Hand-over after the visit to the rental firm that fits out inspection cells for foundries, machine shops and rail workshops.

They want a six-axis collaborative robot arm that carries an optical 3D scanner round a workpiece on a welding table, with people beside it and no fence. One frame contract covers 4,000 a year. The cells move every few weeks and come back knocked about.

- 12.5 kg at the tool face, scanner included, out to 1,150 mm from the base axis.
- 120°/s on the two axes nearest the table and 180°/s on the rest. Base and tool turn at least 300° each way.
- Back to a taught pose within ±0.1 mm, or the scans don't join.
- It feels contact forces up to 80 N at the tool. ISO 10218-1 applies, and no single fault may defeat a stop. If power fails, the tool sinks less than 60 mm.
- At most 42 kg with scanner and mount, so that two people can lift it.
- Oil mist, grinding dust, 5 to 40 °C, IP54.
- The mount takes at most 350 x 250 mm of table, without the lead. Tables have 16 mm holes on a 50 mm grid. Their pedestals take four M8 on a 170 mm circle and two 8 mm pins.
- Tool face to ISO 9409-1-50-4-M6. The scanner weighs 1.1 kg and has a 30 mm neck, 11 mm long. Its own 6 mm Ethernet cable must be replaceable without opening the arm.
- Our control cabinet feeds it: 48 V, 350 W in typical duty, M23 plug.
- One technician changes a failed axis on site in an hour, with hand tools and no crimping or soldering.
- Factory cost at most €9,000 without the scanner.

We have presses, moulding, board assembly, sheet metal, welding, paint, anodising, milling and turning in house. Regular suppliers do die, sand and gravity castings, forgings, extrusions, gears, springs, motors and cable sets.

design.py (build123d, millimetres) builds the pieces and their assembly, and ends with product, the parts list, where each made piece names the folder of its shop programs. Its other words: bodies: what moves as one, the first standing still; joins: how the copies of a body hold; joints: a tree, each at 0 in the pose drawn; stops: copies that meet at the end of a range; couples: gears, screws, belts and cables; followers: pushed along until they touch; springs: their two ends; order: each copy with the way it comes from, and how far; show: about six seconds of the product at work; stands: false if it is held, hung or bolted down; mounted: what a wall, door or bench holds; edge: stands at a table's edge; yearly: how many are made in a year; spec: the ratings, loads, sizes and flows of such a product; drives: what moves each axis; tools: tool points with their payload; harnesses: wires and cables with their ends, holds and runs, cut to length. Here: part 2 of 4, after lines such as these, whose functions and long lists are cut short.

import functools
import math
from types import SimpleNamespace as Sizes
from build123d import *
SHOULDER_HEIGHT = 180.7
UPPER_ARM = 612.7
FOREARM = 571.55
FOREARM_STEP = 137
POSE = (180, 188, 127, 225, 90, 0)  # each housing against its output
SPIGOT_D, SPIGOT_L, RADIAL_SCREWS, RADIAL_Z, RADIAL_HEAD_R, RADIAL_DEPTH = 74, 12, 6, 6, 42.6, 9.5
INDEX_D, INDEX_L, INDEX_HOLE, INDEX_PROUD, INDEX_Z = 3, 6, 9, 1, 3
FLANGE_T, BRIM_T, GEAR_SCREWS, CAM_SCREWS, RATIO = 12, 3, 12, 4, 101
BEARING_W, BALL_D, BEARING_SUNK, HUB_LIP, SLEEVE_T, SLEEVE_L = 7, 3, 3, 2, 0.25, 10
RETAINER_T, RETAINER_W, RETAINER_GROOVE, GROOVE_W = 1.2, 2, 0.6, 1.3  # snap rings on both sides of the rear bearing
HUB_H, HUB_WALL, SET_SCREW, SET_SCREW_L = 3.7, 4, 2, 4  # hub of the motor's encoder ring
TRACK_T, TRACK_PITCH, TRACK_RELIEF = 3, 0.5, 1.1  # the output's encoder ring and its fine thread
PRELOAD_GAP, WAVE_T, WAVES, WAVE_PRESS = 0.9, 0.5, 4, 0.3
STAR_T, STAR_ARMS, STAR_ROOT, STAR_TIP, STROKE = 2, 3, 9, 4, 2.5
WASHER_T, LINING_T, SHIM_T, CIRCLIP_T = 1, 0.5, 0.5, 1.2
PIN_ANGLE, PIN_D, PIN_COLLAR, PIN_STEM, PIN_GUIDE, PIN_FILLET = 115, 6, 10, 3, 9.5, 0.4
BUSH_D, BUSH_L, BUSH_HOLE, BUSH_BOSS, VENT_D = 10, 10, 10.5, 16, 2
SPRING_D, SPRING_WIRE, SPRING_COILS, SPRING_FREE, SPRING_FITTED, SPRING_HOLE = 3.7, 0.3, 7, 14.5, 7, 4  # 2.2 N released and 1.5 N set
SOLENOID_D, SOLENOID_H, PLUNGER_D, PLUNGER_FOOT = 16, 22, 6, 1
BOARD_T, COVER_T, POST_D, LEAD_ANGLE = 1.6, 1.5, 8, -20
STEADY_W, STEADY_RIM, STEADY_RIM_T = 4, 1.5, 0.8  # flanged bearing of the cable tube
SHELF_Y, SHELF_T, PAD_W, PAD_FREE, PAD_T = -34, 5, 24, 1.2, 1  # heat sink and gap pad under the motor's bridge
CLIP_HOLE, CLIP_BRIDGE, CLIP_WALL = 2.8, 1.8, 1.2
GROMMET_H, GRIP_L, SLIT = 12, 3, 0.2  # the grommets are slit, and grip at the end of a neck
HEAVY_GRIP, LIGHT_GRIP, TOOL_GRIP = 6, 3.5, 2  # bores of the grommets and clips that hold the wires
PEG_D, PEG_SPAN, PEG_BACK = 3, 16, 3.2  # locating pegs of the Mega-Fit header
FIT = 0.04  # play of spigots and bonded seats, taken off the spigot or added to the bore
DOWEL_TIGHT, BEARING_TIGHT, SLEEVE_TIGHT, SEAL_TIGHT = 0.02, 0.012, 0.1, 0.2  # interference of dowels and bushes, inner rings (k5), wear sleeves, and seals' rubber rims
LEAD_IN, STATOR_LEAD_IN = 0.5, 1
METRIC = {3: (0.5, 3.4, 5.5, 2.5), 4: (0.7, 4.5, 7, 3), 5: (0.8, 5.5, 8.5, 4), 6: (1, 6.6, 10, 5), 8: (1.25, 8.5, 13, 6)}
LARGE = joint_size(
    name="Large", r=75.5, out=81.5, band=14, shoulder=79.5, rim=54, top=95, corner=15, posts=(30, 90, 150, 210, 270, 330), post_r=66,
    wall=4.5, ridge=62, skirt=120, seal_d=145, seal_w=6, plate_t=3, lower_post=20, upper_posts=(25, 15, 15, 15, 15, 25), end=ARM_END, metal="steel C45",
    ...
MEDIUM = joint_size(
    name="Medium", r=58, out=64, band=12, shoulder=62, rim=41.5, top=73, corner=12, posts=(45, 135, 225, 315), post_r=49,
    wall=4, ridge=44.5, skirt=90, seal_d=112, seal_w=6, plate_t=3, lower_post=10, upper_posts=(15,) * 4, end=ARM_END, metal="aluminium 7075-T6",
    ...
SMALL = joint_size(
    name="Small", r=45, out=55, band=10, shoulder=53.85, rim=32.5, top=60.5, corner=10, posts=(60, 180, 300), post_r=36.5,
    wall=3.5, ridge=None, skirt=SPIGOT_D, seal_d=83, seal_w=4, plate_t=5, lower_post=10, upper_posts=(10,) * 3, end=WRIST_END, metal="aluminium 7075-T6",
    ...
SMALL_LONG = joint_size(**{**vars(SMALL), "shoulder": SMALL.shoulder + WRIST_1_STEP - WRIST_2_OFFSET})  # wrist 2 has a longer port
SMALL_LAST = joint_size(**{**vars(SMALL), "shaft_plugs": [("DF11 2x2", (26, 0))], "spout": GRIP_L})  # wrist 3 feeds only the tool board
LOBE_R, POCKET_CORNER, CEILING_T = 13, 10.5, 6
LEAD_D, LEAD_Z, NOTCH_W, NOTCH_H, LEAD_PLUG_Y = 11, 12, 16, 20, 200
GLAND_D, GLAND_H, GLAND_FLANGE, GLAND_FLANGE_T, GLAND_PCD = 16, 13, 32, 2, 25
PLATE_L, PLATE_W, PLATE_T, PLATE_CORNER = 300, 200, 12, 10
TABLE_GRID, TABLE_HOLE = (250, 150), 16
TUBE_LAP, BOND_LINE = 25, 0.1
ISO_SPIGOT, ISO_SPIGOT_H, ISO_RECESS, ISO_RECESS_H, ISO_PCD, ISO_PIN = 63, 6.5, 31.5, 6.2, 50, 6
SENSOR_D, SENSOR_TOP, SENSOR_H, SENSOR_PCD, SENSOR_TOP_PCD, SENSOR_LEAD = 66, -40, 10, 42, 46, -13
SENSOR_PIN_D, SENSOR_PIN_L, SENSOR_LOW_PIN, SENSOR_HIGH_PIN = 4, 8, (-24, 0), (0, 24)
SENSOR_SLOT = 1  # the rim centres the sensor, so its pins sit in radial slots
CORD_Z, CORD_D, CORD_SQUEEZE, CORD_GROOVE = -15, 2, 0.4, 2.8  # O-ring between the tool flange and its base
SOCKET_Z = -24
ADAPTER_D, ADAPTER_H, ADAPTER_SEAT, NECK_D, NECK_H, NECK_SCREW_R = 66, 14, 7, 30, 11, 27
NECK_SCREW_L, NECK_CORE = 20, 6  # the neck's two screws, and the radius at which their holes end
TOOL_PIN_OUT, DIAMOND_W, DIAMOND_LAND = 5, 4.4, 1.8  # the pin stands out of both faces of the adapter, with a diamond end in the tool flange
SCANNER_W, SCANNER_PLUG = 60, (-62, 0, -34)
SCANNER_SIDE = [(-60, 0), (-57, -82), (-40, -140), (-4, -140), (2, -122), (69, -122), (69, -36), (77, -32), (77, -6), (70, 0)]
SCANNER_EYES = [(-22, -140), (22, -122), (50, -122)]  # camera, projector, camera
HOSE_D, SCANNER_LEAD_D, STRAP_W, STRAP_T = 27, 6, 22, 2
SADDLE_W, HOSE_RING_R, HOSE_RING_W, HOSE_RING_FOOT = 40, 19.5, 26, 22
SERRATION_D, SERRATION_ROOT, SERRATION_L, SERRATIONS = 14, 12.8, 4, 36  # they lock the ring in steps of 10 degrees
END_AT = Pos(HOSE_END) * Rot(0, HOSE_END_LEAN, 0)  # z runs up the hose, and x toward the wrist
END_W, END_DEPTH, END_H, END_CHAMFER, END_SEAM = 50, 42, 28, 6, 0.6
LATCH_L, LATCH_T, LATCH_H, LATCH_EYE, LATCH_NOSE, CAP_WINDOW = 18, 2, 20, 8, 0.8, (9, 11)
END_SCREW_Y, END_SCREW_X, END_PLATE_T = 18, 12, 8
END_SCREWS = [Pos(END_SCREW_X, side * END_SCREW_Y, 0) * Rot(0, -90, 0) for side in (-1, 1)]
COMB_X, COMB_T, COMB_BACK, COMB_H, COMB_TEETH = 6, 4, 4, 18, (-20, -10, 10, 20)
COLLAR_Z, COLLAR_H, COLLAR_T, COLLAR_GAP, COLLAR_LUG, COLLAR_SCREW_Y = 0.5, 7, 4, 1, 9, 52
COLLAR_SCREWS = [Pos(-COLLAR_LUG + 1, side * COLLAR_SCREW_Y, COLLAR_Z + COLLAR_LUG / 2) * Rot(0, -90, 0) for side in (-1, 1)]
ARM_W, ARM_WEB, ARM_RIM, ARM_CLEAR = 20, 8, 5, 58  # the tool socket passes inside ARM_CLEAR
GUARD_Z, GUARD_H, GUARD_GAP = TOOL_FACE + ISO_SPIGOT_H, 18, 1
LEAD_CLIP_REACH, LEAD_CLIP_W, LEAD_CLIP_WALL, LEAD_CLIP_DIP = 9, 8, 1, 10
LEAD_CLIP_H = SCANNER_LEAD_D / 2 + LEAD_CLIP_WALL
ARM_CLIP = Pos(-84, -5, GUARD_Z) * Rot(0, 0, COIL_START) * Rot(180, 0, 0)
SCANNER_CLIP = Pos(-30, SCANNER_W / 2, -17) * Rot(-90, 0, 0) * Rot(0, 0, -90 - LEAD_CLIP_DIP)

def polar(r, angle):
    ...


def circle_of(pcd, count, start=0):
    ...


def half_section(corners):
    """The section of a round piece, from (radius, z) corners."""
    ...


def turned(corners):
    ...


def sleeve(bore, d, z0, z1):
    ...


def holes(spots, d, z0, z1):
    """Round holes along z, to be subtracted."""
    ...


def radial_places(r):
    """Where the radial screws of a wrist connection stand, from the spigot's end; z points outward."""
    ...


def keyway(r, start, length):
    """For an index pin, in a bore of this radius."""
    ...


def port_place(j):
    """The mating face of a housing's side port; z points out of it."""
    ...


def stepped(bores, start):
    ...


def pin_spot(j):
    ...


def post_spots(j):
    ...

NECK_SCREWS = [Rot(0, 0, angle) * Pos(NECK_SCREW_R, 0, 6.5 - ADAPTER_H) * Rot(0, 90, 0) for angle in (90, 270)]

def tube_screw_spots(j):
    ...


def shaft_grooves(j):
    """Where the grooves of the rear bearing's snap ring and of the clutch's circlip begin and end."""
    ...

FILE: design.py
def motor_shaft_profile(j):
    """Front bearing, wave generator, wear sleeve, rotor, rear bearing and its snap ring, slip clutch, circlip groove, encoder ring."""
    e, cam, rotor, end = j.end, (j.gear.cam_bore - FIT) / 2, (j.motor.bore - FIT) / 2, j.tracks - 3.5
    front, rear, collar = (j.front[0] + BEARING_TIGHT) / 2, (j.rear[0] + BEARING_TIGHT) / 2, max(j.land[0], j.motor.bore) / 2 + 1
    root, (low, high) = j.rear[0] / 2 - RETAINER_GROOVE, shaft_grooves(j)[0]
    neck, land, ring = j.land[0] / 2 - 2 * SLEEVE_T, (j.land[0] + SLEEVE_TIGHT) / 2 - SLEEVE_T, (e.shaft - 1 - FIT) / 2
    return [(e.bore / 2, j.face - BEARING_W), (front, j.face - BEARING_W, LEAD_IN), (front, j.face), (cam, j.face), (cam, j.race), (neck, j.race, LEAD_IN),
            (neck, j.sleeve - 1), (land, j.sleeve), (land, j.sleeve + SLEEVE_L), (collar, j.sleeve + SLEEVE_L),
            (collar, j.stack - 2), (rotor, j.stack - 2), (rotor, j.rotor_end, LEAD_IN), (rear + 1.5, j.rotor_end), (rear + 1.5, j.bearing),
            (rear, j.bearing), (rear, low), (root, low), (root, high), (rear, high), (rear, j.washers[0], 0.7),  # this lead-in is wider than the motor's air gap
            (e.shaft / 2, j.washers[0]), (e.shaft / 2, j.circlip - 0.1), (e.groove / 2, j.circlip - 0.1), (e.groove / 2, j.circlip + CIRCLIP_T),
            (e.shaft / 2, j.circlip + CIRCLIP_T), (e.shaft / 2, end - 2), (ring, end - 2), (ring, end, 0.3), (e.bore / 2, end)]


def make_motor_shaft(j):
    with BuildPart() as part:
        revolve(half_section(motor_shaft_profile(j)), Axis.Z)
        add(holes(circle_of(j.gear.cam_pcd, CAM_SCREWS, 45), 3, j.race, j.race + 8), mode=Mode.SUBTRACT)
        if j.hollow:
            revolve(half_section(sleeve(*j.hollow[:2], j.rotor_end - j.hollow[2], j.rotor_end)), Axis.Z, mode=Mode.SUBTRACT)
        with BuildSketch(Plane.XY.offset(j.washers[0])):  # two flats drive the brake's washers and take the encoder ring's set screw
            Rectangle(2 * j.end.shaft, j.end.shaft)
            Rectangle(j.end.flats, j.end.shaft, mode=Mode.SUBTRACT)
        extrude(amount=j.tracks - j.washers[0], mode=Mode.SUBTRACT)
    return part.part


def track_thread(e):
    return e.tube - 1


def cable_tube_profile(j):
    """The output's encoder ring screws onto its far end, which runs in a bearing in the drive board."""
    e, journal, end, shoulder = j.end, (j.end.steady[0] - FIT / 4) / 2, j.board + STEADY_W, j.tracks - TRACK_T
    crest, root = track_thread(e) / 2, track_thread(e) / 2 - 0.4
    return [(e.tube_bore / 2, j.mouth, 1), (e.tube / 2 + 7.5, j.mouth, 0.3), (e.tube / 2 + 7.5, j.nose), ((e.tube - FIT) / 2, j.nose), ((e.tube - FIT) / 2, shoulder),
            (root, shoulder), (root, shoulder + TRACK_RELIEF), (crest, shoulder + TRACK_RELIEF), (crest, j.tracks, 0.3), (journal, j.tracks), (journal, end, 0.3), (e.tube_bore / 2, end, 0.3)]


def make_cable_tube(j):
    with BuildPart() as part:
        revolve(half_section(cable_tube_profile(j)), Axis.Z)
        add(holes(tube_screw_spots(j), METRIC[3][1], j.mouth, j.nose), mode=Mode.SUBTRACT)
    return part.part


def seal_plate_profile(j):
    seal, rim, back = j.land[1] / 2, j.motor.d / 2 + 3 - 2 * FIT, j.seat + j.plate_t
    boss = [(seal + 2, back - 5, 0.3), (seal + 2, j.seat)] if j.plate_t < 5 else []
    return [(seal, back - 5, 0.3), *boss, (rim, j.seat), (rim, back, LEAD_IN), (j.land[0] / 2 + 1, back), (j.land[0] / 2 + 1, back - 1), (seal, back - 1)]


def make_seal_plate(j):
    return turned(seal_plate_profile(j))


def make_brake_star(e):
    """Its arms pass the brake pin's stem and strike its collar. At top speed 5 ms lie between two arms, and the pin rises in 4.6."""
    root, tip = e.hub / 2 - 1, e.pin_r - PIN_STEM / 2 - 0.5
    with BuildPart() as part:
        with BuildSketch() as star:
            Circle(e.hub / 2)
            with PolarLocations(0, STAR_ARMS, PIN_ANGLE + 180 / STAR_ARMS):
                Polygon((root, -STAR_ROOT / 2), (tip, -STAR_TIP / 2), (tip, STAR_TIP / 2), (root, STAR_ROOT / 2), align=None)
            fillet(star.vertices(), 1)
            Circle(e.shaft / 2 + 0.1, mode=Mode.SUBTRACT)
        extrude(amount=STAR_T)
    return part.part


def make_brake_washer(e):
    """Keyed on the shaft's flats; it carries a friction lining."""
    with BuildSketch() as bore:
        Circle(e.shaft / 2 + 0.1)
        Rectangle(e.flats + 0.2, e.hub, mode=Mode.INTERSECT)
    with BuildPart() as part:
        with BuildSketch():
            Circle(e.hub / 2)
            add(bore.sketch, mode=Mode.SUBTRACT)
        extrude(amount=WASHER_T)
    return part.part


def brake_pin_profile():
    """The collar's edge is square, so that an arm of the star can't push it down."""
    guide, top, floor = PIN_D / 2 - 0.02, SMALL.board + BOARD_T + PLUNGER_FOOT - SMALL.deck, SPRING_FITTED - BUSH_HOLE
    pocket = [(0, floor + 1.1), (SPRING_D / 2, floor), (SPRING_HOLE / 2, floor - 0.3), (SPRING_HOLE / 2, -PIN_GUIDE)]
    return [*pocket, (guide, -PIN_GUIDE, 0.3), (guide, 0, PIN_FILLET), (PIN_COLLAR / 2, 0), (PIN_COLLAR / 2, STAR_T), (PIN_STEM / 2, STAR_T, PIN_FILLET), (PIN_STEM / 2, top, 0.3), (0, top)]


def make_brake_pin():
    return turned(brake_pin_profile())


def make_brake_spring():
    return turned(sleeve(SPRING_D - 2 * SPRING_WIRE, SPRING_D, 0, SPRING_FITTED))


def clip_spot(j):
    return j.notch[0] - CLIP_BRIDGE - CLIP_HOLE / 2, j.clip_y


def make_drive_board(j):
    with BuildPart() as part:
        with BuildSketch():
            Circle(j.inside - 1)
            with Locations((j.notch[0] + 20, 0)):  # way of the wires from the port
                RectangleRounded(40, 2 * j.notch[1], 2, mode=Mode.SUBTRACT)
            Circle(j.end.steady[1] / 2 + BOND_LINE / 2, mode=Mode.SUBTRACT)
        extrude(amount=BOARD_T)
        add(holes(post_spots(j), 3.2, 0, BOARD_T), mode=Mode.SUBTRACT)
        add(holes([pin_spot(j)], PIN_STEM + 1, 0, BOARD_T), mode=Mode.SUBTRACT)
        add(holes([clip_spot(j)], CLIP_HOLE, 0, BOARD_T), mode=Mode.SUBTRACT)
        if j is LARGE:
            x, y = j.phase_plug[1]
            add(holes([(x + side * PEG_SPAN / 2, y - PEG_BACK) for side in (-1, 1)], PEG_D, 0, BOARD_T), mode=Mode.SUBTRACT)
    return part.part


def make_cover_plate(j):
    """Keeps the wires off the board; it is open at the plugs and round the solenoid."""
    with BuildPart() as part:
        with BuildSketch() as plate:
            Circle(j.post_r + 4.5)
            with Locations((j.window[0] + 30, 0)):
                Rectangle(60, 2 * j.window[1], mode=Mode.SUBTRACT)
            with Locations(Rot(0, 0, PIN_ANGLE) * Pos(j.end.pin_r + 25, 0)):
                SlotCenterToCenter(50, SOLENOID_D + 3, mode=Mode.SUBTRACT)
            fillet(plate.vertices().filter_by(lambda v: v.X > 0 and v.Y or math.hypot(v.X, v.Y) > j.post_r + 4), 2)
            Circle(j.cover_hole / 2, mode=Mode.SUBTRACT)
        extrude(amount=COVER_T)
        add(holes(post_spots(j), METRIC[3][1], 0, COVER_T), mode=Mode.SUBTRACT)
    return part.part


# ---------------------------------------------------------------- bought units inside a joint


def pitch_r(j):
    return j.gear.frame * 1.27


def raceway(j):
    """The square race of the crossed rollers: its radius, its level and half its diagonal."""
    return j.gear.ring / 2 - 1, j.race + j.gear.race / 2, j.gear.frame / 8


def race_groove(j):
    r, z, half = raceway(j)
    return half_section([(r - half, z), (r, z - half), (r + half, z), (r, z + half)])


def make_outer_ring(j):
    with BuildPart() as part:
        revolve(half_section([(raceway(j)[0] + 0.2, j.race), (j.gear.d / 2, j.race), (j.gear.d / 2, j.seat - BRIM_T), (raceway(j)[0] + 0.2, j.seat - BRIM_T)]), Axis.Z)
        revolve(race_groove(j), Axis.Z, mode=Mode.SUBTRACT)
        add(holes(circle_of(j.gear.pcd, GEAR_SCREWS, j.gear_start), METRIC[j.gear.screw][1], j.race, j.seat), mode=Mode.SUBTRACT)
    return part.part


def make_rollers(j):
    r, z, half = raceway(j)
    d = round(half * math.sqrt(2) - 0.05, 2)
    with BuildPart() as part:
        with Locations([Rot(0, 0, 15 * k) * Pos(r, 0, z) * Rot(0, 45 + 90 * k, 0) for k in range(24)]):  # fewer than the bearing has
            Cylinder(d / 2, d - 0.3)
    return part.part


def make_output_ring(j):
    """The rigid toothed ring, which is also the inner race."""
    inner, top = raceway(j)[0] - 0.2, j.seat - BRIM_T
    with BuildPart() as part:
        revolve(half_section([(pitch_r(j) + 0.1, j.face), (j.gear.ring / 2, j.face, LEAD_IN), (j.gear.ring / 2, j.race - 0.4), (inner, j.race - 0.4), (inner, top),
                              (pitch_r(j) + 1, top), (pitch_r(j) + 1, j.race), (pitch_r(j) + 0.1, j.race)]), Axis.Z)
        revolve(race_groove(j), Axis.Z, mode=Mode.SUBTRACT)
        add(holes(circle_of(j.gear.ring_pcd, GEAR_SCREWS, 15), j.gear.screw, j.face, j.race - 0.5), mode=Mode.SUBTRACT)
    return part.part


def make_flexspline(j):
    r, boss = pitch_r(j), j.gear.ring / 2 - 2
    with BuildPart() as part:
        revolve(half_section([(r - 0.7, j.face + 1), (r, j.face + 1), (r, j.seat - 1.5), (boss, j.seat - 1.5), (boss + 1.3, j.seat - BRIM_T), (j.gear.d / 2, j.seat - BRIM_T),
                              (j.gear.d / 2, j.seat, LEAD_IN), (boss, j.seat), (boss, j.seat - 0.8), (r - 0.7, j.seat - 0.8)]), Axis.Z)
        add(holes(circle_of(j.gear.pcd, GEAR_SCREWS, j.gear_start), METRIC[j.gear.screw][1], j.race, j.seat), mode=Mode.SUBTRACT)
    return part.part


def make_wave_generator(j):
    """The oval cam, in its thin ball bearing."""
    r, low = pitch_r(j) - 0.8, j.face + 1.5
    with BuildPart() as part:
        with BuildSketch(Plane.XY.offset(low)):
            Ellipse(r, r - j.gear.frame / 40)
            Circle(j.gear.cam_bore / 2, mode=Mode.SUBTRACT)
        extrude(amount=j.race - low)
        revolve(half_section(sleeve(1.64 * r, 1.86 * r, low, low + 2)), Axis.Z, mode=Mode.SUBTRACT)
        add(holes([(0, 0)], j.gear.cam_pcd + 8, low, j.race - 4), mode=Mode.SUBTRACT)
        add(holes(circle_of(j.gear.cam_pcd, CAM_SCREWS, 45), METRIC[3][1], low, j.race), mode=Mode.SUBTRACT)
    return part.part


def make_stator(j):
    m = j.motor
    with BuildPart() as part:
        with BuildSketch(Plane.XY.offset(j.stack)):
            Circle(m.d / 2)
            Circle(m.gap_d / 2, mode=Mode.SUBTRACT)
            with PolarLocations(m.gap_d / 2, m.slots):
                Rectangle(2.4, 1.2, mode=Mode.SUBTRACT)
        extrude(amount=m.stack)
        add(keyway(m.d / 2, j.stack, m.stack), mode=Mode.SUBTRACT)
    return part.part


def make_windings(j):
    m = j.motor
    with BuildPart() as part:
        for z in (j.stack - m.coil, j.stack + m.stack):
            revolve(half_section(sleeve(m.gap_d + 2.6, m.d - 2 * m.rim, z, z + m.coil)), Axis.Z)
        with Locations((0, 0, j.stack - m.coil), (0, 0, j.stack + m.stack + m.coil)):
            with PolarLocations((m.d + m.gap_d) / 4, m.slots, LEAD_ANGLE + 180 / m.slots):  # between the coils
                Box((m.d - m.gap_d) / 2, 1, 1.5 * m.coil, mode=Mode.SUBTRACT)
    return part.part


def make_rotor(j):
    m = j.motor
    with BuildPart() as part:
        with BuildSketch(Plane.XY.offset(j.stack - 2)):
            Circle(m.gap_d / 2 - 0.6)
            Circle(m.bore / 2, mode=Mode.SUBTRACT)
            with PolarLocations(m.gap_d / 2, m.poles):  # between the magnets
                Rectangle(5, 0.5, mode=Mode.SUBTRACT)
        extrude(amount=m.stack + 4)
    return part.part


def ball_row(size, play=0):  # the balls are drawn as one ring
    with BuildPart() as part:
        with Locations((0, 0, BEARING_W / 2)):
            Torus(sum(size) / 4, BALL_D / 2 + play)
    return part.part


def make_bearing_inner(size):
    with BuildPart() as part:
        revolve(half_section(sleeve(size[0], size[0] + 3.8, 0, BEARING_W)), Axis.Z)
        add(ball_row(size, FIT), mode=Mode.SUBTRACT)
    return part.part


def make_bearing_outer(size):
    with BuildPart() as part:
        revolve(half_section([(size[0] / 2 + 2.15, 0), (size[1] / 2, 0, 0.3), (size[1] / 2, BEARING_W, 0.3), (size[0] / 2 + 2.15, BEARING_W)]), Axis.Z)
        add(ball_row(size))
    return part.part


def make_steady_inner(e):
    return turned(sleeve(e.steady[0], e.steady[0] + 2.4, -STEADY_RIM_T, STEADY_W - STEADY_RIM_T))


def make_steady_outer(e):
    bore, r, top = e.steady[0] / 2 + 1.4, e.steady[1] / 2, STEADY_W - STEADY_RIM_T
    return turned([(bore, -STEADY_RIM_T), (r + STEADY_RIM / 2, -STEADY_RIM_T), (r + STEADY_RIM / 2, 0), (r, 0), (r, top, 0.2), (bore, top)])


def make_wear_sleeve(j):
    return turned(sleeve(j.land[0] - 2 * SLEEVE_T, j.land[0], 0, SLEEVE_L))


def make_lip_seal(shaft, d, width):
    r, case = shaft / 2, (d + SEAL_TIGHT) / 2
    return turned([(r + 0.6, 0), (case, 0), (case, width, 0.3), (case - 1, width), (case - 1, 1), (r + 1.5, 1), (r + 1.2, width - 0.5), (r, width - 0.5), (r, width - 1.5)])


def make_wave_washer(bore, d, height):
    """Its troughs press on what lies under z = 0."""
    wave = (height + WAVE_PRESS - WAVE_T) / 2
    rims = [Edge.make_spline([(*polar(size / 2, a), wave - WAVE_PRESS + polar(wave, WAVES * a)[0]) for a in range(0, 360, 9)], periodic=True) for size in (bore, d)]
    with BuildPart() as part:
        extrude(Face.make_surface_from_curves(*rims), amount=WAVE_T, dir=(0, 0, 1))
    return part.part


def make_brake_discs(j):
    """The nested disc springs as fitted, drawn as one cone"""
    s = j.discs
    return turned([(s.d / 2, 0), (s.d / 2, s.count * s.t), (s.bore / 2, s.fitted), (s.bore / 2, s.fitted - s.count * s.t)])


def make_brake_lining(e):
    return turned(sleeve(e.shaft + 1, e.hub, WASHER_T, WASHER_T + LINING_T))


def make_pin_bush():
    return turned([(PIN_D / 2, -BUSH_L), (BUSH_D / 2, -BUSH_L, LEAD_IN), (BUSH_D / 2, 0), (PIN_D / 2, 0, LEAD_IN + 0.1)])


def make_gap_pad(j):
    with BuildPart() as part:
        Box(PAD_W, j.pad_l, PAD_FREE, align=(Align.CENTER, Align.CENTER, Align.MIN))
    return part.part


def slit_ring(corners, slit=SLIT):
    """A round piece that is cut through on +x."""
    with BuildPart() as part:
        revolve(half_section(corners), Axis.Z)
        Box(100, slit, 100, align=(Align.MIN, Align.CENTER, Align.CENTER), mode=Mode.SUBTRACT)
    return part.part


def make_wire_grommet(j, grip):
    """It opens at its slit to go round the wires, and is pushed into the cover plate."""
    hole, bore, neck = j.cover_hole / 2, grip / 2, GROMMET_H - GRIP_L
    lip, top = hole + 2.5, COVER_T + 2
    return slit_ring([(hole - 2, -2), (lip, -2, 0.8), (lip, 0), (hole, 0), (hole, COVER_T), (lip, COVER_T), (lip, top, 0.8), (hole, top), (bore + 2, neck), (bore + 2, GROMMET_H, 0.5),
                      (bore, GROMMET_H, 0.4), (bore, neck), (hole - 2, top)])


def make_tube_grommet(j, grip):
    """Slit like the cover's; it is pushed into the cable tube's mouth, and grips outside it."""
    bore, stem = grip / 2, (j.end.tube_bore + SEAL_TIGHT) / 2
    neck = [(bore + 2, -j.spout, 0.5), (stem, -2)] if j.spout > 2 * GRIP_L else []
    return slit_ring([(bore, -j.spout, 0.4), *neck, (stem + 1.5, -2 if neck else -j.spout, 0.5), (stem + 1.5, 0), (stem, 0), (stem, 4, LEAD_IN), (stem - 1.5, 4), (bore, GRIP_L - j.spout)])


def clip_reach(grip):
    return CLIP_HOLE / 2 + CLIP_BRIDGE + CLIP_WALL + grip / 2 + 0.1


def make_wire_clip(grip):
    """Its barbed stud snaps into the board, and its ring hangs over the board's edge; the ring opens at its latch to take the wires."""
    stud, reach = CLIP_HOLE / 2 - 0.05, clip_reach(grip)
    with BuildPart() as part:
        with BuildSketch(Plane.XY.offset(BOARD_T)):
            with Locations((reach / 2, 0)):
                SlotCenterToCenter(reach, 4.4)
        extrude(amount=CLIP_WALL)
        revolve(half_section([(0, -2), (stud - 0.5, -2), (stud + 0.3, -0.1), (stud, -0.1), (stud, BOARD_T), (0, BOARD_T)]), Axis.Z)
        add(holes([(reach, 0)], grip + 2 * CLIP_WALL, -1, BOARD_T + CLIP_WALL))
        add(holes([(reach, 0)], grip, -1, BOARD_T + CLIP_WALL), mode=Mode.SUBTRACT)
        with Locations((reach, 0)):  # the latch is drawn as a slit
            Box(grip, SLIT, 10, align=(Align.MIN, Align.CENTER, Align.CENTER), mode=Mode.SUBTRACT)
    return part.part


def make_tool_seal():
    with BuildPart() as part:
        Torus(SMALL.r - 4 - CORD_D / 2, CORD_D / 2)
    return part.part


def make_shim(e):
    return turned(sleeve(e.shaft + 0.1, e.shim, 0, SHIM_T))


def make_circlip(e):
    with BuildPart() as part:
        with BuildSketch():
            with Locations((0, 0.5)):
                Circle(e.groove / 2 + 2.3)
            with Locations((0, -e.groove / 2 - 1)):
                RectangleRounded(12, 5, 1)
            Circle(e.groove / 2, mode=Mode.SUBTRACT)
            Rectangle(4, e.groove, align=(Align.CENTER, Align.MAX), mode=Mode.SUBTRACT)
            with Locations((-4, -e.groove / 2 - 1.5), (4, -e.groove / 2 - 1.5)):
                Circle(1, mode=Mode.SUBTRACT)
        extrude(amount=CIRCLIP_T)
    return part.part


def make_bore_retainer(size):
    groove = size[1] + 2 * RETAINER_GROOVE
    return slit_ring(sleeve(groove - 2 * RETAINER_W, groove, -RETAINER_T, 0), 5)


def make_shaft_retainer(size):
    groove = size[0] - 2 * RETAINER_GROOVE
    return slit_ring(sleeve(groove, groove + 2 * RETAINER_W, 0, RETAINER_T), 2)


def set_screw_place(e):
    """The head of the set screw whose tip bears on the motor shaft's flat; z points outward."""
    return Pos(e.flats / 2 + SET_SCREW_L, 0, -3.5 - HUB_H / 2) * Rot(0, 90, 0)


def make_motor_encoder_ring(e):
    """Its hub is centred on the shaft's end, stops on a shoulder, and is held by a set screw."""
    bore, r, low = e.shaft / 2 - 0.5, e.outer_track, -3.5 - HUB_H
    with BuildPart() as part:
        revolve(half_section([(bore, -5.5), (bore + 0.6, -5.5), (bore + 0.6, low), (bore + HUB_WALL, low), (bore + HUB_WALL, -5), (r + 2.5, -5), (r + 2.5, 0), (r - 2.5, 0),
                              (r - 2.5, -3.5), (bore, -3.5)]), Axis.Z)
        with Locations(set_screw_place(e)):
            add(holes([(0, 0)], SET_SCREW, -SET_SCREW_L, r), mode=Mode.SUBTRACT)
    return part.part


def make_output_encoder_ring(e):
    """Its hub screws onto the cable tube, with a pin spanner."""
    with BuildPart() as part:
        revolve(half_section(sleeve(track_thread(e), 2 * e.inner_track + 5, -TRACK_T, 0)), Axis.Z)
        add(holes(circle_of(2 * e.inner_track - 8, 2), 1.5, -TRACK_T, 0), mode=Mode.SUBTRACT)
    return part.part


def make_encoder_reader():
    with BuildPart() as part:
        Box(5, 5, 1, align=(Align.CENTER, Align.CENTER, Align.MAX))
    return part.part


def make_solenoid():
    bore, room = PLUNGER_D / 2 + 0.05, PLUNGER_D / 2 + 0.8
    return turned([(bore, 0), (SOLENOID_D / 2, 0), (SOLENOID_D / 2, SOLENOID_H, 0.5), (1.05, SOLENOID_H), (1.05, 18 + STROKE), (bore, 18 + STROKE),
                   (bore, 10 + STROKE), (room, 10 + STROKE), (room, 8), (bore, 8)])


def make_plunger():
    """Its foot only pushes on the brake pin; its tip releases the brake by hand."""
    r = PLUNGER_D / 2
    return turned([(0, PLUNGER_FOOT), (r, PLUNGER_FOOT), (r, 8), (r + 0.7, 8), (r + 0.7, 10), (r, 10), (r, 17), (1, 17), (1, SOLENOID_H + 1), (0, SOLENOID_H + 1)])


def make_force_sensor():
    with BuildPart() as part:
        revolve(half_section([(0, -SENSOR_H), (SENSOR_D / 2, -SENSOR_H, LEAD_IN), (SENSOR_D / 2, 0, LEAD_IN), (0, 0)]), Axis.Z)
        add(holes(circle_of(SENSOR_PCD, 4, 22.5), METRIC[4][1], -SENSOR_H, 0), mode=Mode.SUBTRACT)
        add(holes(circle_of(SENSOR_PCD, 4, 22.5), 7.5, -4.3, 0), mode=Mode.SUBTRACT)
        add(holes(circle_of(SENSOR_TOP_PCD, 4, 67.5), 4, -7.5, 0), mode=Mode.SUBTRACT)
        for spot, angle, floor in ((SENSOR_LOW_PIN, 0, -SENSOR_H), (SENSOR_HIGH_PIN, 90, -SENSOR_H / 2)):
            with BuildSketch(Plane.XY.offset(floor)):
                with Locations(spot):
                    SlotCenterToCenter(SENSOR_SLOT, SENSOR_PIN_D + FIT / 2, rotation=angle)
            extrude(amount=SENSOR_H / 2, mode=Mode.SUBTRACT)
    return part.part


# ---------------------------------------------------------------- fasteners and fittings


def screw(m, length, head, key, top):
    """A shank under a head's (radius, z) corners, with a hexagon socket sunk from top."""
    with BuildPart() as part:
        revolve(half_section([(0, -length), (m / 2, -length, 0.12 * m), *head, (0, top)]), Axis.Z)
        with BuildSketch(Plane.XY.offset(top)):
            RegularPolygon(key / 2, 6, major_radius=False)
        extrude(amount=-0.45 * m, mode=Mode.SUBTRACT)
    return part.part


def make_cap_screw(m, length):
    return screw(m, length, [(m / 2, 0), (METRIC[m][2] / 2, 0), (METRIC[m][2] / 2, m, m / 10)], METRIC[m][3], m)


def make_button_screw(m, length):
    return screw(m, length, [(m / 2, 0), (0.95 * m, 0), (0.87 * m, 0.22 * m), (0.45 * m, 0.55 * m)], m / 2 + 0.5, 0.55 * m)


def make_countersunk_screw(m, length):
    return screw(m, length, [(m / 2, -0.62 * m), (1.12 * m, 0)], m / 2 + 0.5, 0)


def make_set_screw():
    with BuildPart() as part:
        revolve(half_section([(0, -SET_SCREW_L), (SET_SCREW / 2, -SET_SCREW_L, 0.12 * SET_SCREW), (SET_SCREW / 2, 0), (0, 0)]), Axis.Z)
        with BuildSketch():
            RegularPolygon(0.45, 6, major_radius=False)
        extrude(amount=-1.5, mode=Mode.SUBTRACT)
    return part.part


def make_standoff(length):
    with BuildPart() as part:
        with BuildSketch():
            RegularPolygon(2.75, 6, major_radius=False, rotation=30)
        extrude(amount=length)
        add(holes([(0, 0)], 3, -6, 0))
        add(holes([(0, 0)], 3, length - 6.5, length), mode=Mode.SUBTRACT)
    return part.part


def make_dowel(d, length):
    return turned([(0, 0), (d / 2, 0, d / 10), (d / 2, length, d / 10), (0, length)])


def make_tool_pin():
    """The adapter's pilot centres it, so the pin's diamond end slips into the tool flange and bears across the radius only."""
    length = ADAPTER_H + 2 * TOOL_PIN_OUT
    with BuildPart() as part:
        add(make_dowel(ISO_PIN, length))
        with BuildSketch(Plane.XY.offset(length)):
            Circle(ISO_PIN)
            Polygon(*((side * x, side * y) for side in (1, -1) for x, y in ((DIAMOND_LAND / 2, -ISO_PIN / 2), (DIAMOND_W / 2, 0), (DIAMOND_LAND / 2, ISO_PIN / 2))), align=None, mode=Mode.SUBTRACT)
        extrude(amount=-TOOL_PIN_OUT, mode=Mode.SUBTRACT)
        add(turned(sleeve(ISO_PIN - FIT, 2 * ISO_PIN, length - TOOL_PIN_OUT, length)), mode=Mode.SUBTRACT)
    return part.part


def make_table_bolt():
    """Knurled ball-lock bolt; the shank ends at the table top"""
    with BuildPart() as part:
        revolve(half_section([(0, -PLATE_T), (TABLE_HOLE / 2, -PLATE_T), (TABLE_HOLE / 2, 0), (12.5, 0), (12.5, 4, 1), (10, 4), (10, 7), (12, 7, 0.5), (12, 14, 0.5), (10, 14), (10, 16),
                              (12, 16, 0.5), (12, 25, 1), (0, 25)]), Axis.Z)
        with BuildSketch(Plane.XY.offset(25)):
            RegularPolygon(4, 6, major_radius=False)
        extrude(amount=-7, mode=Mode.SUBTRACT)
        with BuildSketch(Plane.XY.offset(7)):  # the knurl is drawn straight
            with PolarLocations(12, 30):
                Rectangle(0.7, 0.7, rotation=45)
        extrude(amount=18, mode=Mode.SUBTRACT)
    return part.part


def make_gland():
    """Its flange is screwed to the foot's ceiling, and its nut squeezes the seal round the lead."""
    spigot = (GLAND_D - 0.2) / 2
    with BuildPart() as part:
        with BuildSketch():
            RegularPolygon(GLAND_D / 2, 6, major_radius=False)
        extrude(amount=GLAND_H - 3)
        revolve(half_section([(0, -CEILING_T), (spigot, -CEILING_T, LEAD_IN), (spigot, 0), (GLAND_FLANGE / 2, 0), (GLAND_FLANGE / 2, GLAND_FLANGE_T, LEAD_IN), (7.5, GLAND_FLANGE_T),
                              (7.5, GLAND_H, 1), (0, GLAND_H)]), Axis.Z)
        Hole(LEAD_D / 2)
        with PolarLocations(GLAND_PCD / 2, 3, 90):
            Hole(METRIC[3][1] / 2)
    return part.part


def make_grommet():
    """Its two lips straddle the foot's rim."""
    with BuildPart() as part:
        Box(NOTCH_W, 17, NOTCH_H, align=(Align.CENTER, Align.MAX, Align.MIN))
        with Locations((0, 0, 0), (0, -14, 0)):
            Box(NOTCH_W + 6, 3, NOTCH_H - 2.5, align=(Align.CENTER, Align.MAX, Align.MIN))
        with Locations(Pos(0, 0, LEAD_Z) * Rot(90, 0, 0)):
            Hole(LEAD_D / 2)
    return part.part


def make_ferrite():
    """Its two shells meet in a seam, with the windows of their catches beside it."""
    with BuildPart() as part:
        revolve(half_section([(LEAD_D / 2 + 0.3, 0), (LEAD_Z, 0, 1.5), (LEAD_Z, 26, 1.5), (LEAD_D / 2 + 0.3, 26)]), Axis.Z)
        with Locations((0, LEAD_Z, 13), (0, -LEAD_Z, 13)):
            Box(0.8, 2, 26, mode=Mode.SUBTRACT)
        with Locations((0, 0, 6.5), (0, 0, 19.5)):
            with PolarLocations(LEAD_Z, 2, 60, 120):
                Box(2, 3, 2, mode=Mode.SUBTRACT)
    return part.part


def make_lead_plug():
    with BuildPart() as part:
        revolve(half_section([(0, 0), (9, 0, 1), (9, 4), (12, 4, 1), (12, 14), (11, 14), (11, 16), (13, 16), (13, 44), (11, 44), (11, 47), (14, 47, 1), (14, 70, 1), (11.5, 70), (11.5, 60), (9, 60), (9, 67), (0, 67)]), Axis.Z)
        add(holes(circle_of(30, 10), 4, 50, 67), mode=Mode.SUBTRACT)
        add(holes([(0, 0), *circle_of(11, 6)], 2, 60, 67), mode=Mode.SUBTRACT)
    return part.part


def make_tool_socket():
    with BuildPart() as part:
        revolve(half_section([(0, -8), (4, -8), (4, 0), (5, 0), (5, 2.5, 0.4), (4, 2.5), (4, 9, 0.4), (3.1, 9), (3.1, 4), (0, 4)]), Axis.Z)
        add(holes([(0, 0), *circle_of(3.8, 7)], 0.6, 4, 8))
    return part.part


def make_socket_cap():
    bore = (8 - SEAL_TIGHT) / 2
    with BuildPart() as part:
        revolve(half_section([(bore, 2.5, LEAD_IN), (5.2, 2.5), (5.2, 11), (0, 11), (0, 9), (bore, 9)]), Axis.Z)
        fillet(part.edges().group_by(Axis.Z)[-1], 2)
    return part.part


def make_strap(tube):
    return turned(sleeve(tube.d + 0.5, tube.d + 2 * STRAP_T, -STRAP_W / 2, STRAP_W / 2))

def serration():
    """The ring's stud, and its socket in the saddle, along -x from the ring's foot."""
    with BuildPart() as part:
        with BuildSketch(Plane.YZ.offset(-HOSE_RING_R)):
            Polygon(*(polar((SERRATION_ROOT if k % 2 else SERRATION_D) / 2, 180 * k / SERRATIONS) for k in range(2 * SERRATIONS)), align=None)
        extrude(amount=-SERRATION_L)
    return part.part


def ring_place(saddle):
    return Pos(saddle.reach, 0, saddle.ahead) * Rot(0, saddle.lean, 0)


def make_hose_holder(saddle):
    """A saddle on the strap, with a seat for the hose's ring on +x."""
    r, seat = saddle.tube.d / 2, ring_place(saddle) * Pos(-HOSE_RING_R, 0, 0) * Rot(0, 90, 0)
    with BuildPart() as part:
        with BuildSketch(Plane.YZ.offset(r - 4)):
            with Locations((0, saddle.ahead / 2)):
                Rectangle(SADDLE_W, HOSE_RING_W + saddle.ahead)
        with BuildSketch(Plane(seat)):
            Rectangle(HOSE_RING_W, HOSE_RING_W)
        loft(ruled=True)
        add(holes([(0, 0)], 2 * (r + STRAP_T), -SADDLE_W, SADDLE_W), mode=Mode.SUBTRACT)
        with Locations(ring_place(saddle)):
            add(serration(), mode=Mode.SUBTRACT)
    return part.part


def make_hose_ring():
    """It opens at the latch on +x to take the hose; hinge and latch are drawn shut"""
    with BuildPart() as part:
        with BuildSketch():
            Circle(HOSE_RING_R)
            with Locations((HOSE_RING_R, 0)):
                RectangleRounded(10, 12, 2)
        extrude(amount=HOSE_RING_W / 2, both=True)
        with BuildSketch(Plane.YZ):
            Circle(HOSE_RING_FOOT / 2)
        extrude(amount=-HOSE_RING_R)
        add(serration())
        add(holes([(0, 0)], HOSE_D, -HOSE_RING_W, HOSE_RING_W), mode=Mode.SUBTRACT)
    return part.part


def collar_half(side):
    """Half the band round the housing of wrist 3, on -x or +x, with a lug at each end."""
    with BuildPart() as part:
        add(turned(sleeve(2 * SMALL.r, 2 * (SMALL.r + COLLAR_T), COLLAR_Z, COLLAR_Z + COLLAR_H)))
        with BuildSketch(Plane.XY.offset(COLLAR_Z)):
            RectangleRounded(2 * (COLLAR_LUG - 1), 2 * COLLAR_SCREW_Y + COLLAR_LUG, 2)
            Circle(SMALL.r, mode=Mode.SUBTRACT)
        extrude(amount=COLLAR_LUG)
        split(bisect_by=Plane.YZ.offset(side * COLLAR_GAP / 2), keep=Keep.TOP if side > 0 else Keep.BOTTOM)
        with Locations(COLLAR_SCREWS):
            add(holes([(0, 0)], 4 if side > 0 else METRIC[4][1], -2 * COLLAR_LUG, COLLAR_LUG), mode=Mode.SUBTRACT)
    return part.part


def make_collar_back():
    return collar_half(1)


def make_hose_collar():
    """The front half of the collar, with the arm to the hose's clamp and the guard over the lead's coil. The tool flange turns clear inside it."""
    back, bore = END_DEPTH / 2, SMALL.r + GUARD_GAP
    (top_x, _, top_z), (low_x, _, low_z) = ((END_AT * Pos(back + 1, 0, z)).position for z in (END_H / 2, -END_H / 2))
    with BuildPart() as part:
        with BuildSketch(Plane.XZ):
            Polygon((top_x, top_z), (low_x, low_z), (low_x + 6, GUARD_Z), (-bore - 1, GUARD_Z), (-bore - 1, GUARD_Z + GUARD_H), (-ARM_CLEAR, GUARD_Z + GUARD_H + 4),
                    (-ARM_CLEAR, SOCKET_Z + 9), (-bore - 1, COLLAR_Z), (-bore - 1, COLLAR_Z + COLLAR_H), align=None)
        extrude(amount=ARM_W / 2, both=True)
        with BuildSketch(Plane.XZ.offset(ARM_W / 2), Plane.XZ.offset(-ARM_W / 2)) as pockets:
            Polygon((top_x + 2 * ARM_RIM, top_z - ARM_RIM), (low_x + 2 * ARM_RIM, GUARD_Z + 2 * ARM_RIM), (-ARM_CLEAR - ARM_RIM, GUARD_Z + 2 * ARM_RIM), (-ARM_CLEAR - ARM_RIM, -ARM_RIM), align=None)
            fillet(pockets.vertices(), 3)
        extrude(amount=(ARM_W - ARM_WEB) / 2, both=True, mode=Mode.SUBTRACT)
        with BuildSketch(Plane(END_AT * Pos(back, 0, 0) * Rot(0, 90, 0))):  # the seat of the clamp
            RectangleRounded(END_H, END_W - 2, 3)
            with Locations((0, -END_SCREW_Y), (0, END_SCREW_Y)):
                Circle(2, mode=Mode.SUBTRACT)
        extrude(amount=END_PLATE_T)
        add(collar_half(-1))
        add(turned([(bore, GUARD_Z, LEAD_IN), (SMALL.r + 5, GUARD_Z, 1.5), (SMALL.r + 5, GUARD_Z + GUARD_H, 1), (bore, GUARD_Z + GUARD_H, LEAD_IN)]))
        with Locations(ARM_CLIP):
            add(holes([(0, 0)], 3, -7, 0), mode=Mode.SUBTRACT)
    return part.part


def make_hose_clamp():
    """The half of the clamp that is screwed to the arm. The hose ends over its comb, which fans out the leads; the rib that grips a corrugation is left off"""
    side, low = END_W / 2 - LATCH_T - 0.2, -END_H / 2
    with BuildPart() as part:
        with BuildSketch():
            with Locations((END_SEAM / 2, 0)):
                Rectangle((END_DEPTH - END_SEAM) / 2, END_W, align=(Align.MIN, Align.CENTER))
            Circle(HOSE_D / 2, mode=Mode.SUBTRACT)
        extrude(amount=END_H / 2, both=True)
        with Locations((0, side + LATCH_T, 0), (0, -side - LATCH_T, 0)):  # the ways of the cap's latches
            Box(2 * LATCH_L + 1, 2 * LATCH_T, LATCH_H + 0.4, mode=Mode.SUBTRACT)
        with BuildSketch():  # their noses
            Polygon((LATCH_L - 9, side), (LATCH_L - 4, side), (LATCH_L - 4, side + 0.2 + LATCH_NOSE), align=None)
            mirror(about=Plane.XZ)
        extrude(amount=LATCH_EYE / 2 - 0.2, both=True)
        with Locations(END_SCREWS):
            add(turned(stepped([(METRIC[4][2] + 0.5, 0), (METRIC[4][1], -END_DEPTH / 2)], END_SCREW_X)), mode=Mode.SUBTRACT)
        with BuildSketch(Plane.YZ.offset(COMB_X)):
            with Locations((0, low - COMB_BACK / 2)):
                Rectangle(END_W - 6, COMB_BACK)
            with Locations([(y, low - COMB_H / 2) for y in COMB_TEETH]):
                Rectangle(4, COMB_H)
            with Locations([(y, low - COMB_H + 1.5) for y in COMB_TEETH]):
                RectangleRounded(7, 3, 1)
        extrude(amount=COMB_T)
    return part.part


def make_hose_clamp_cap():
    """It is pushed on over the hose until its two latches catch; the window in its front shows that the hose is home."""
    with BuildPart() as part:
        with BuildSketch() as plan:
            with Locations((-END_SEAM / 2, 0)):
                Rectangle((END_DEPTH - END_SEAM) / 2, END_W, align=(Align.MAX, Align.CENTER))
            chamfer(plan.vertices().group_by(Axis.X)[0], END_CHAMFER)
            Circle(HOSE_D / 2, mode=Mode.SUBTRACT)
        extrude(amount=END_H / 2, both=True)
        chamfer(part.faces().sort_by(Axis.X)[0].edges().filter_by(Axis.Y), 1.5)
        with BuildSketch(Plane.XZ.offset(END_W / 2 - LATCH_T / 2), Plane.XZ.offset(LATCH_T / 2 - END_W / 2)):
            with Locations((LATCH_L / 2 - 2, 0)):
                RectangleRounded(LATCH_L + 4, LATCH_H, 2)
            with Locations((LATCH_L - 4, 0)):
                Rectangle(LATCH_EYE, LATCH_EYE, align=(Align.MAX, Align.CENTER), mode=Mode.SUBTRACT)
        extrude(amount=LATCH_T / 2, both=True)
        with BuildSketch(Plane.YZ):
            with Locations((0, 2)):
                RectangleRounded(*CAP_WINDOW, 2)
        extrude(amount=-END_DEPTH / 2, mode=Mode.SUBTRACT)
    return part.part


def make_lead_clip():
    """Its tab is screwed down, and its ring opens at a latch to take the lead."""
    with BuildPart() as part:
        with BuildSketch(Plane.XZ):
            with Locations((-LEAD_CLIP_W / 2, 0)):
                Rectangle(LEAD_CLIP_REACH + LEAD_CLIP_W / 2, 2 * LEAD_CLIP_WALL, align=Align.MIN)
            with Locations((LEAD_CLIP_REACH, LEAD_CLIP_H)):
                Circle(LEAD_CLIP_H)
                Circle(SCANNER_LEAD_D / 2, mode=Mode.SUBTRACT)
                Rectangle(SLIT, SCANNER_LEAD_D, align=(Align.CENTER, Align.MIN), mode=Mode.SUBTRACT)  # the latch is drawn as a slit
        extrude(amount=LEAD_CLIP_W / 2, both=True)
        add(holes([(0, 0)], METRIC[3][1], 0, LEAD_CLIP_H), mode=Mode.SUBTRACT)
    return part.part


def scanner_room():
    with BuildSketch(Plane.XZ) as side:
        Polygon(*SCANNER_SIDE, align=None)
        offset(amount=-3, kind=Kind.INTERSECTION)
    return side.sketch


def make_scanner_case():
    with BuildPart() as part:
        with BuildSketch(Plane.XZ):
            Polygon(*SCANNER_SIDE, align=None)
        extrude(amount=SCANNER_W / 2, both=True)
        chamfer(part.faces().filter_by(Axis.Y).edges(), 2)
        extrude(scanner_room(), amount=SCANNER_W / 2 - 4, both=True, mode=Mode.SUBTRACT)
        with BuildSketch(Plane.XZ.offset(SCANNER_W / 2), Plane.XZ.offset(-SCANNER_W / 2)):  # sunk side panels
            with Locations((35, -80)):
                RectangleRounded(56, 68, 4)
        extrude(amount=1.2, both=True, mode=Mode.SUBTRACT)
        for x, z in SCANNER_EYES:
            add(holes([(x, 0)], 20, z, z + 3), mode=Mode.SUBTRACT)
        add(turned([(0, 0), (NECK_D / 2, 0), (NECK_D / 2, NECK_H, LEAD_IN), (0, NECK_H)]))
        add(holes([(ISO_PCD / 2, 0)], 2 * ISO_PIN, -TOOL_PIN_OUT - 3, 0))  # the adapter's pin lets it go on one way only
        add(holes([(ISO_PCD / 2, 0)], ISO_PIN + FIT, -TOOL_PIN_OUT - 1, 0), mode=Mode.SUBTRACT)
        with Locations([Pos(0, 0, ADAPTER_H) * place for place in NECK_SCREWS]):
            Cylinder(2.5, 2 * (NECK_SCREW_R - NECK_CORE), mode=Mode.SUBTRACT)
        with Locations(SCANNER_CLIP):  # the boss for the lead's clip
            add(holes([(0, 0)], 8, -9, 0))
            add(holes([(0, 0)], 3, -7, 0), mode=Mode.SUBTRACT)
    return part.part


def make_scanner_cap():
    (x0, z0), (x1, z1), (x2, z2) = SCANNER_SIDE[:3]
    with BuildPart() as part:
        with BuildSketch(Plane.XZ):
            Polygon((x0, z0), (x0 - 3, z0), (x1 - 3, z1), (x2 - 3, z2), (x2, z2), (x1, z1), align=None)
        extrude(amount=SCANNER_W / 2 - 2, both=True)
        with Locations(Pos(SCANNER_PLUG) * Rot(0, -90, 0)):
            add(holes([(0, 0)], 24, -1, 2))
    return part.part


def make_scanner_optic():
    with BuildPart() as part:
        revolve(half_section([(0, 2), (8, 2), (8.5, 0), (10, 0), (10, 3), (12, 3), (12, 34), (0, 34)]), Axis.Z)
        with Locations((0, 0, 48)):
            Box(26, 29, 28)
    return part.part


def make_scanner_board():
    with BuildPart() as part:
        Box(100, SCANNER_W - 8, BOARD_T)
        with Locations((0, 0, 2)):
            Box(24, 24, 3)
    return part.part


def make_scanner_plug():
    return turned([(0, 2), (8, 2), (8, 14, 1), (6, 14), (4.5, 28), (0, 28)])


# ---------------------------------------------------------------- where everything stands

SIZES = [LARGE, LARGE, MEDIUM, SMALL, SMALL_LONG, SMALL_LAST]
GRIPS = [HEAVY_GRIP, HEAVY_GRIP, LIGHT_GRIP, LIGHT_GRIP, LIGHT_GRIP, TOOL_GRIP]  # in each shaft
AXES = ["base", "shoulder", "elbow", "wrist 1", "wrist 2", "wrist 3"]
LINKS = ["foot", "shoulder link", "upper arm", "forearm", "wrist 1 link", "wrist 2 link", "tool"]

FOOT_AT = Pos(0, 0, PLATE_T)
OUT_1 = FOOT_AT * Pos(0, 0, SHOULDER_HEIGHT - LARGE.out)
CASE_1 = OUT_1 * Rot(0, 0, POSE[0])
OUT_2 = CASE_1 * port_place(LARGE) * Pos(0, 0, -LARGE.mate)
CASE_2 = OUT_2 * Rot(0, 0, POSE[1])
CASE_3 = CASE_2 * Pos(UPPER_ARM, 0, LARGE.out - MEDIUM.out) * Rot(0, 0, 180)
OUT_3 = CASE_3 * Rot(0, 0, POSE[2])
BEND_AT = OUT_3 * Pos(0, 0, MEDIUM.out - FOREARM_STEP)
CASE_4 = BEND_AT * Pos(FOREARM, 0, 0) * Rot(0, 180, 0) * Pos(0, 0, -SMALL.out)
OUT_4 = CASE_4 * Rot(0, 0, POSE[3])
CASE_5 = OUT_4 * Pos(0, 0, SMALL.mate) * port_place(SMALL_LONG).inverse()
OUT_5 = CASE_5 * Rot(0, 0, POSE[4])
CASE_6 = OUT_5 * Pos(0, 0, SMALL.mate) * port_place(SMALL).inverse()
OUT_6 = CASE_6 * Rot(0, 0, POSE[5])
CASES = [CASE_1, CASE_2, CASE_3, CASE_4, CASE_5, CASE_6]
OUTPUTS = [OUT_1, OUT_2, OUT_3, OUT_4, OUT_5, OUT_6]


def point(frame, x=0, y=0, z=0):
    return [round(v, 4) for v in (frame * Pos(x, y, z)).position]


def way(frame, x=0, y=0, z=1):
    return [round(v, 7) for v in ((frame * Pos(x, y, z)).position - frame.position).normalized()]


# Each copy is entered once, with its place and its body.
PIECES, PLACES, BODIES = {}, {}, {link: [] for link in LINKS}
JOINS, JOINTS, COUPLES, DRIVES, STOPS, SPRINGS, FOLLOWERS = [], [], [], [], [], [], []
GREY, BLUE, BRIGHT = "#827d7a paint", "#9cc4e8 plastic", "aluminium"


def made(piece, material, finish, **more):
    PIECES[piece] = {"folder": piece.lower().replace(" ", "_"), "material": material, "finish": finish, **more}
    return piece


def bought(piece, name, material=None, finish=None, grams=None, **more):
    PIECES[piece] = {"bought": name, **{word: value for word, value in (("material", material), ("finish", finish), ("grams", grams)) if value}, **more}
    return piece


# Cap screws are of class 12.9. All screws inside a joint, and the radial ones of the wrist, come coated with thread lock.
def cap_screw(m, length):
    return bought(f"Cap screw M{m}x{length}", f"ISO4762 M{m}x{length}")


def button_screw(m, length):
    return bought(f"Button screw M{m}x{length}", f"ISO7380 M{m}x{length}", finish="bright steel")


def thread(m, start, end, male=False, pitch=None):
    return {"male": male, "d": m, "pitch": pitch or METRIC[m][0], "from": list(start), "to": list(end)}


def tapped(spots, m, z0, z1):
    return [thread(m, (x, y, z0), (x, y, z1)) for x, y in spots]


def tapped_radially(level):
    return [thread(4, point(Pos(0, 0, level) * p), point(Pos(0, 0, level) * p, z=1 - RADIAL_DEPTH)) for p in radial_places(SPIGOT_D / 2)]


def standoff(length):
    return bought(f"Standoff M3x{length}", f"male-female hexagon standoff M3 x {length} + 6, 5.5 across flats, brass", "brass", "nickel", round(0.22 * length, 1),
                  threads=[thread(3, (0, 0, 0), (0, 0, -6), True), thread(3, (0, 0, length), (0, 0, length - 6.5))])


def copy(piece, place, body):
    PLACES.setdefault(piece, []).append(place)
    name = f"{piece}-{len(PLACES[piece])}"
    BODIES.setdefault(body, []).append(name)
    return name


def copies(piece, frame, spots, z, body, down=False):
    """One copy at each spot; down turns a screw's head toward -z."""
    return [copy(piece, frame * Pos(x, y, z) * Rot(180 * down, 0, 0), body) for x, y in spots]


def put(names, side=None, travel=0, **more):
    return {"put": [names] if isinstance(names, str) else names, **({"from": side, "travel": round(travel)} if side else {}), **more}


def join(a, b, kind):
    JOINS.append([a, b, kind])


def ball_bearing(size, place, shaft, inner_body, outer_body):
    """Sealed on both sides (2RS), so that no grease runs down the shaft's bore, and of C3 clearance, as the warm aluminium shaft widens the inner ring."""
    number = 6800 + size[0] // 5
    name = f"BEARING {number}" if size[0] <= 25 else f"thin section bearing {size[0]} x {size[1]} x 7, radial, C3 clearance"
    inner = copy(bought(f"Bearing {number} inner", name, "bearing steel", "ground steel", round(size[0] * 0.34)), place, inner_body)
    outer = copy(bought(f"Bearing {number} outer", name, "bearing steel", "ground steel", round(size[0] * 0.5)), place, outer_body)
    join(inner, shaft, "press")
    return [inner, outer]


def index_pin(place, body, holder):
    pin = copy(bought("Index pin", f"ISO2338 {INDEX_D}x{INDEX_L}"), place, body)
    join(pin, holder, "press")
    return pin
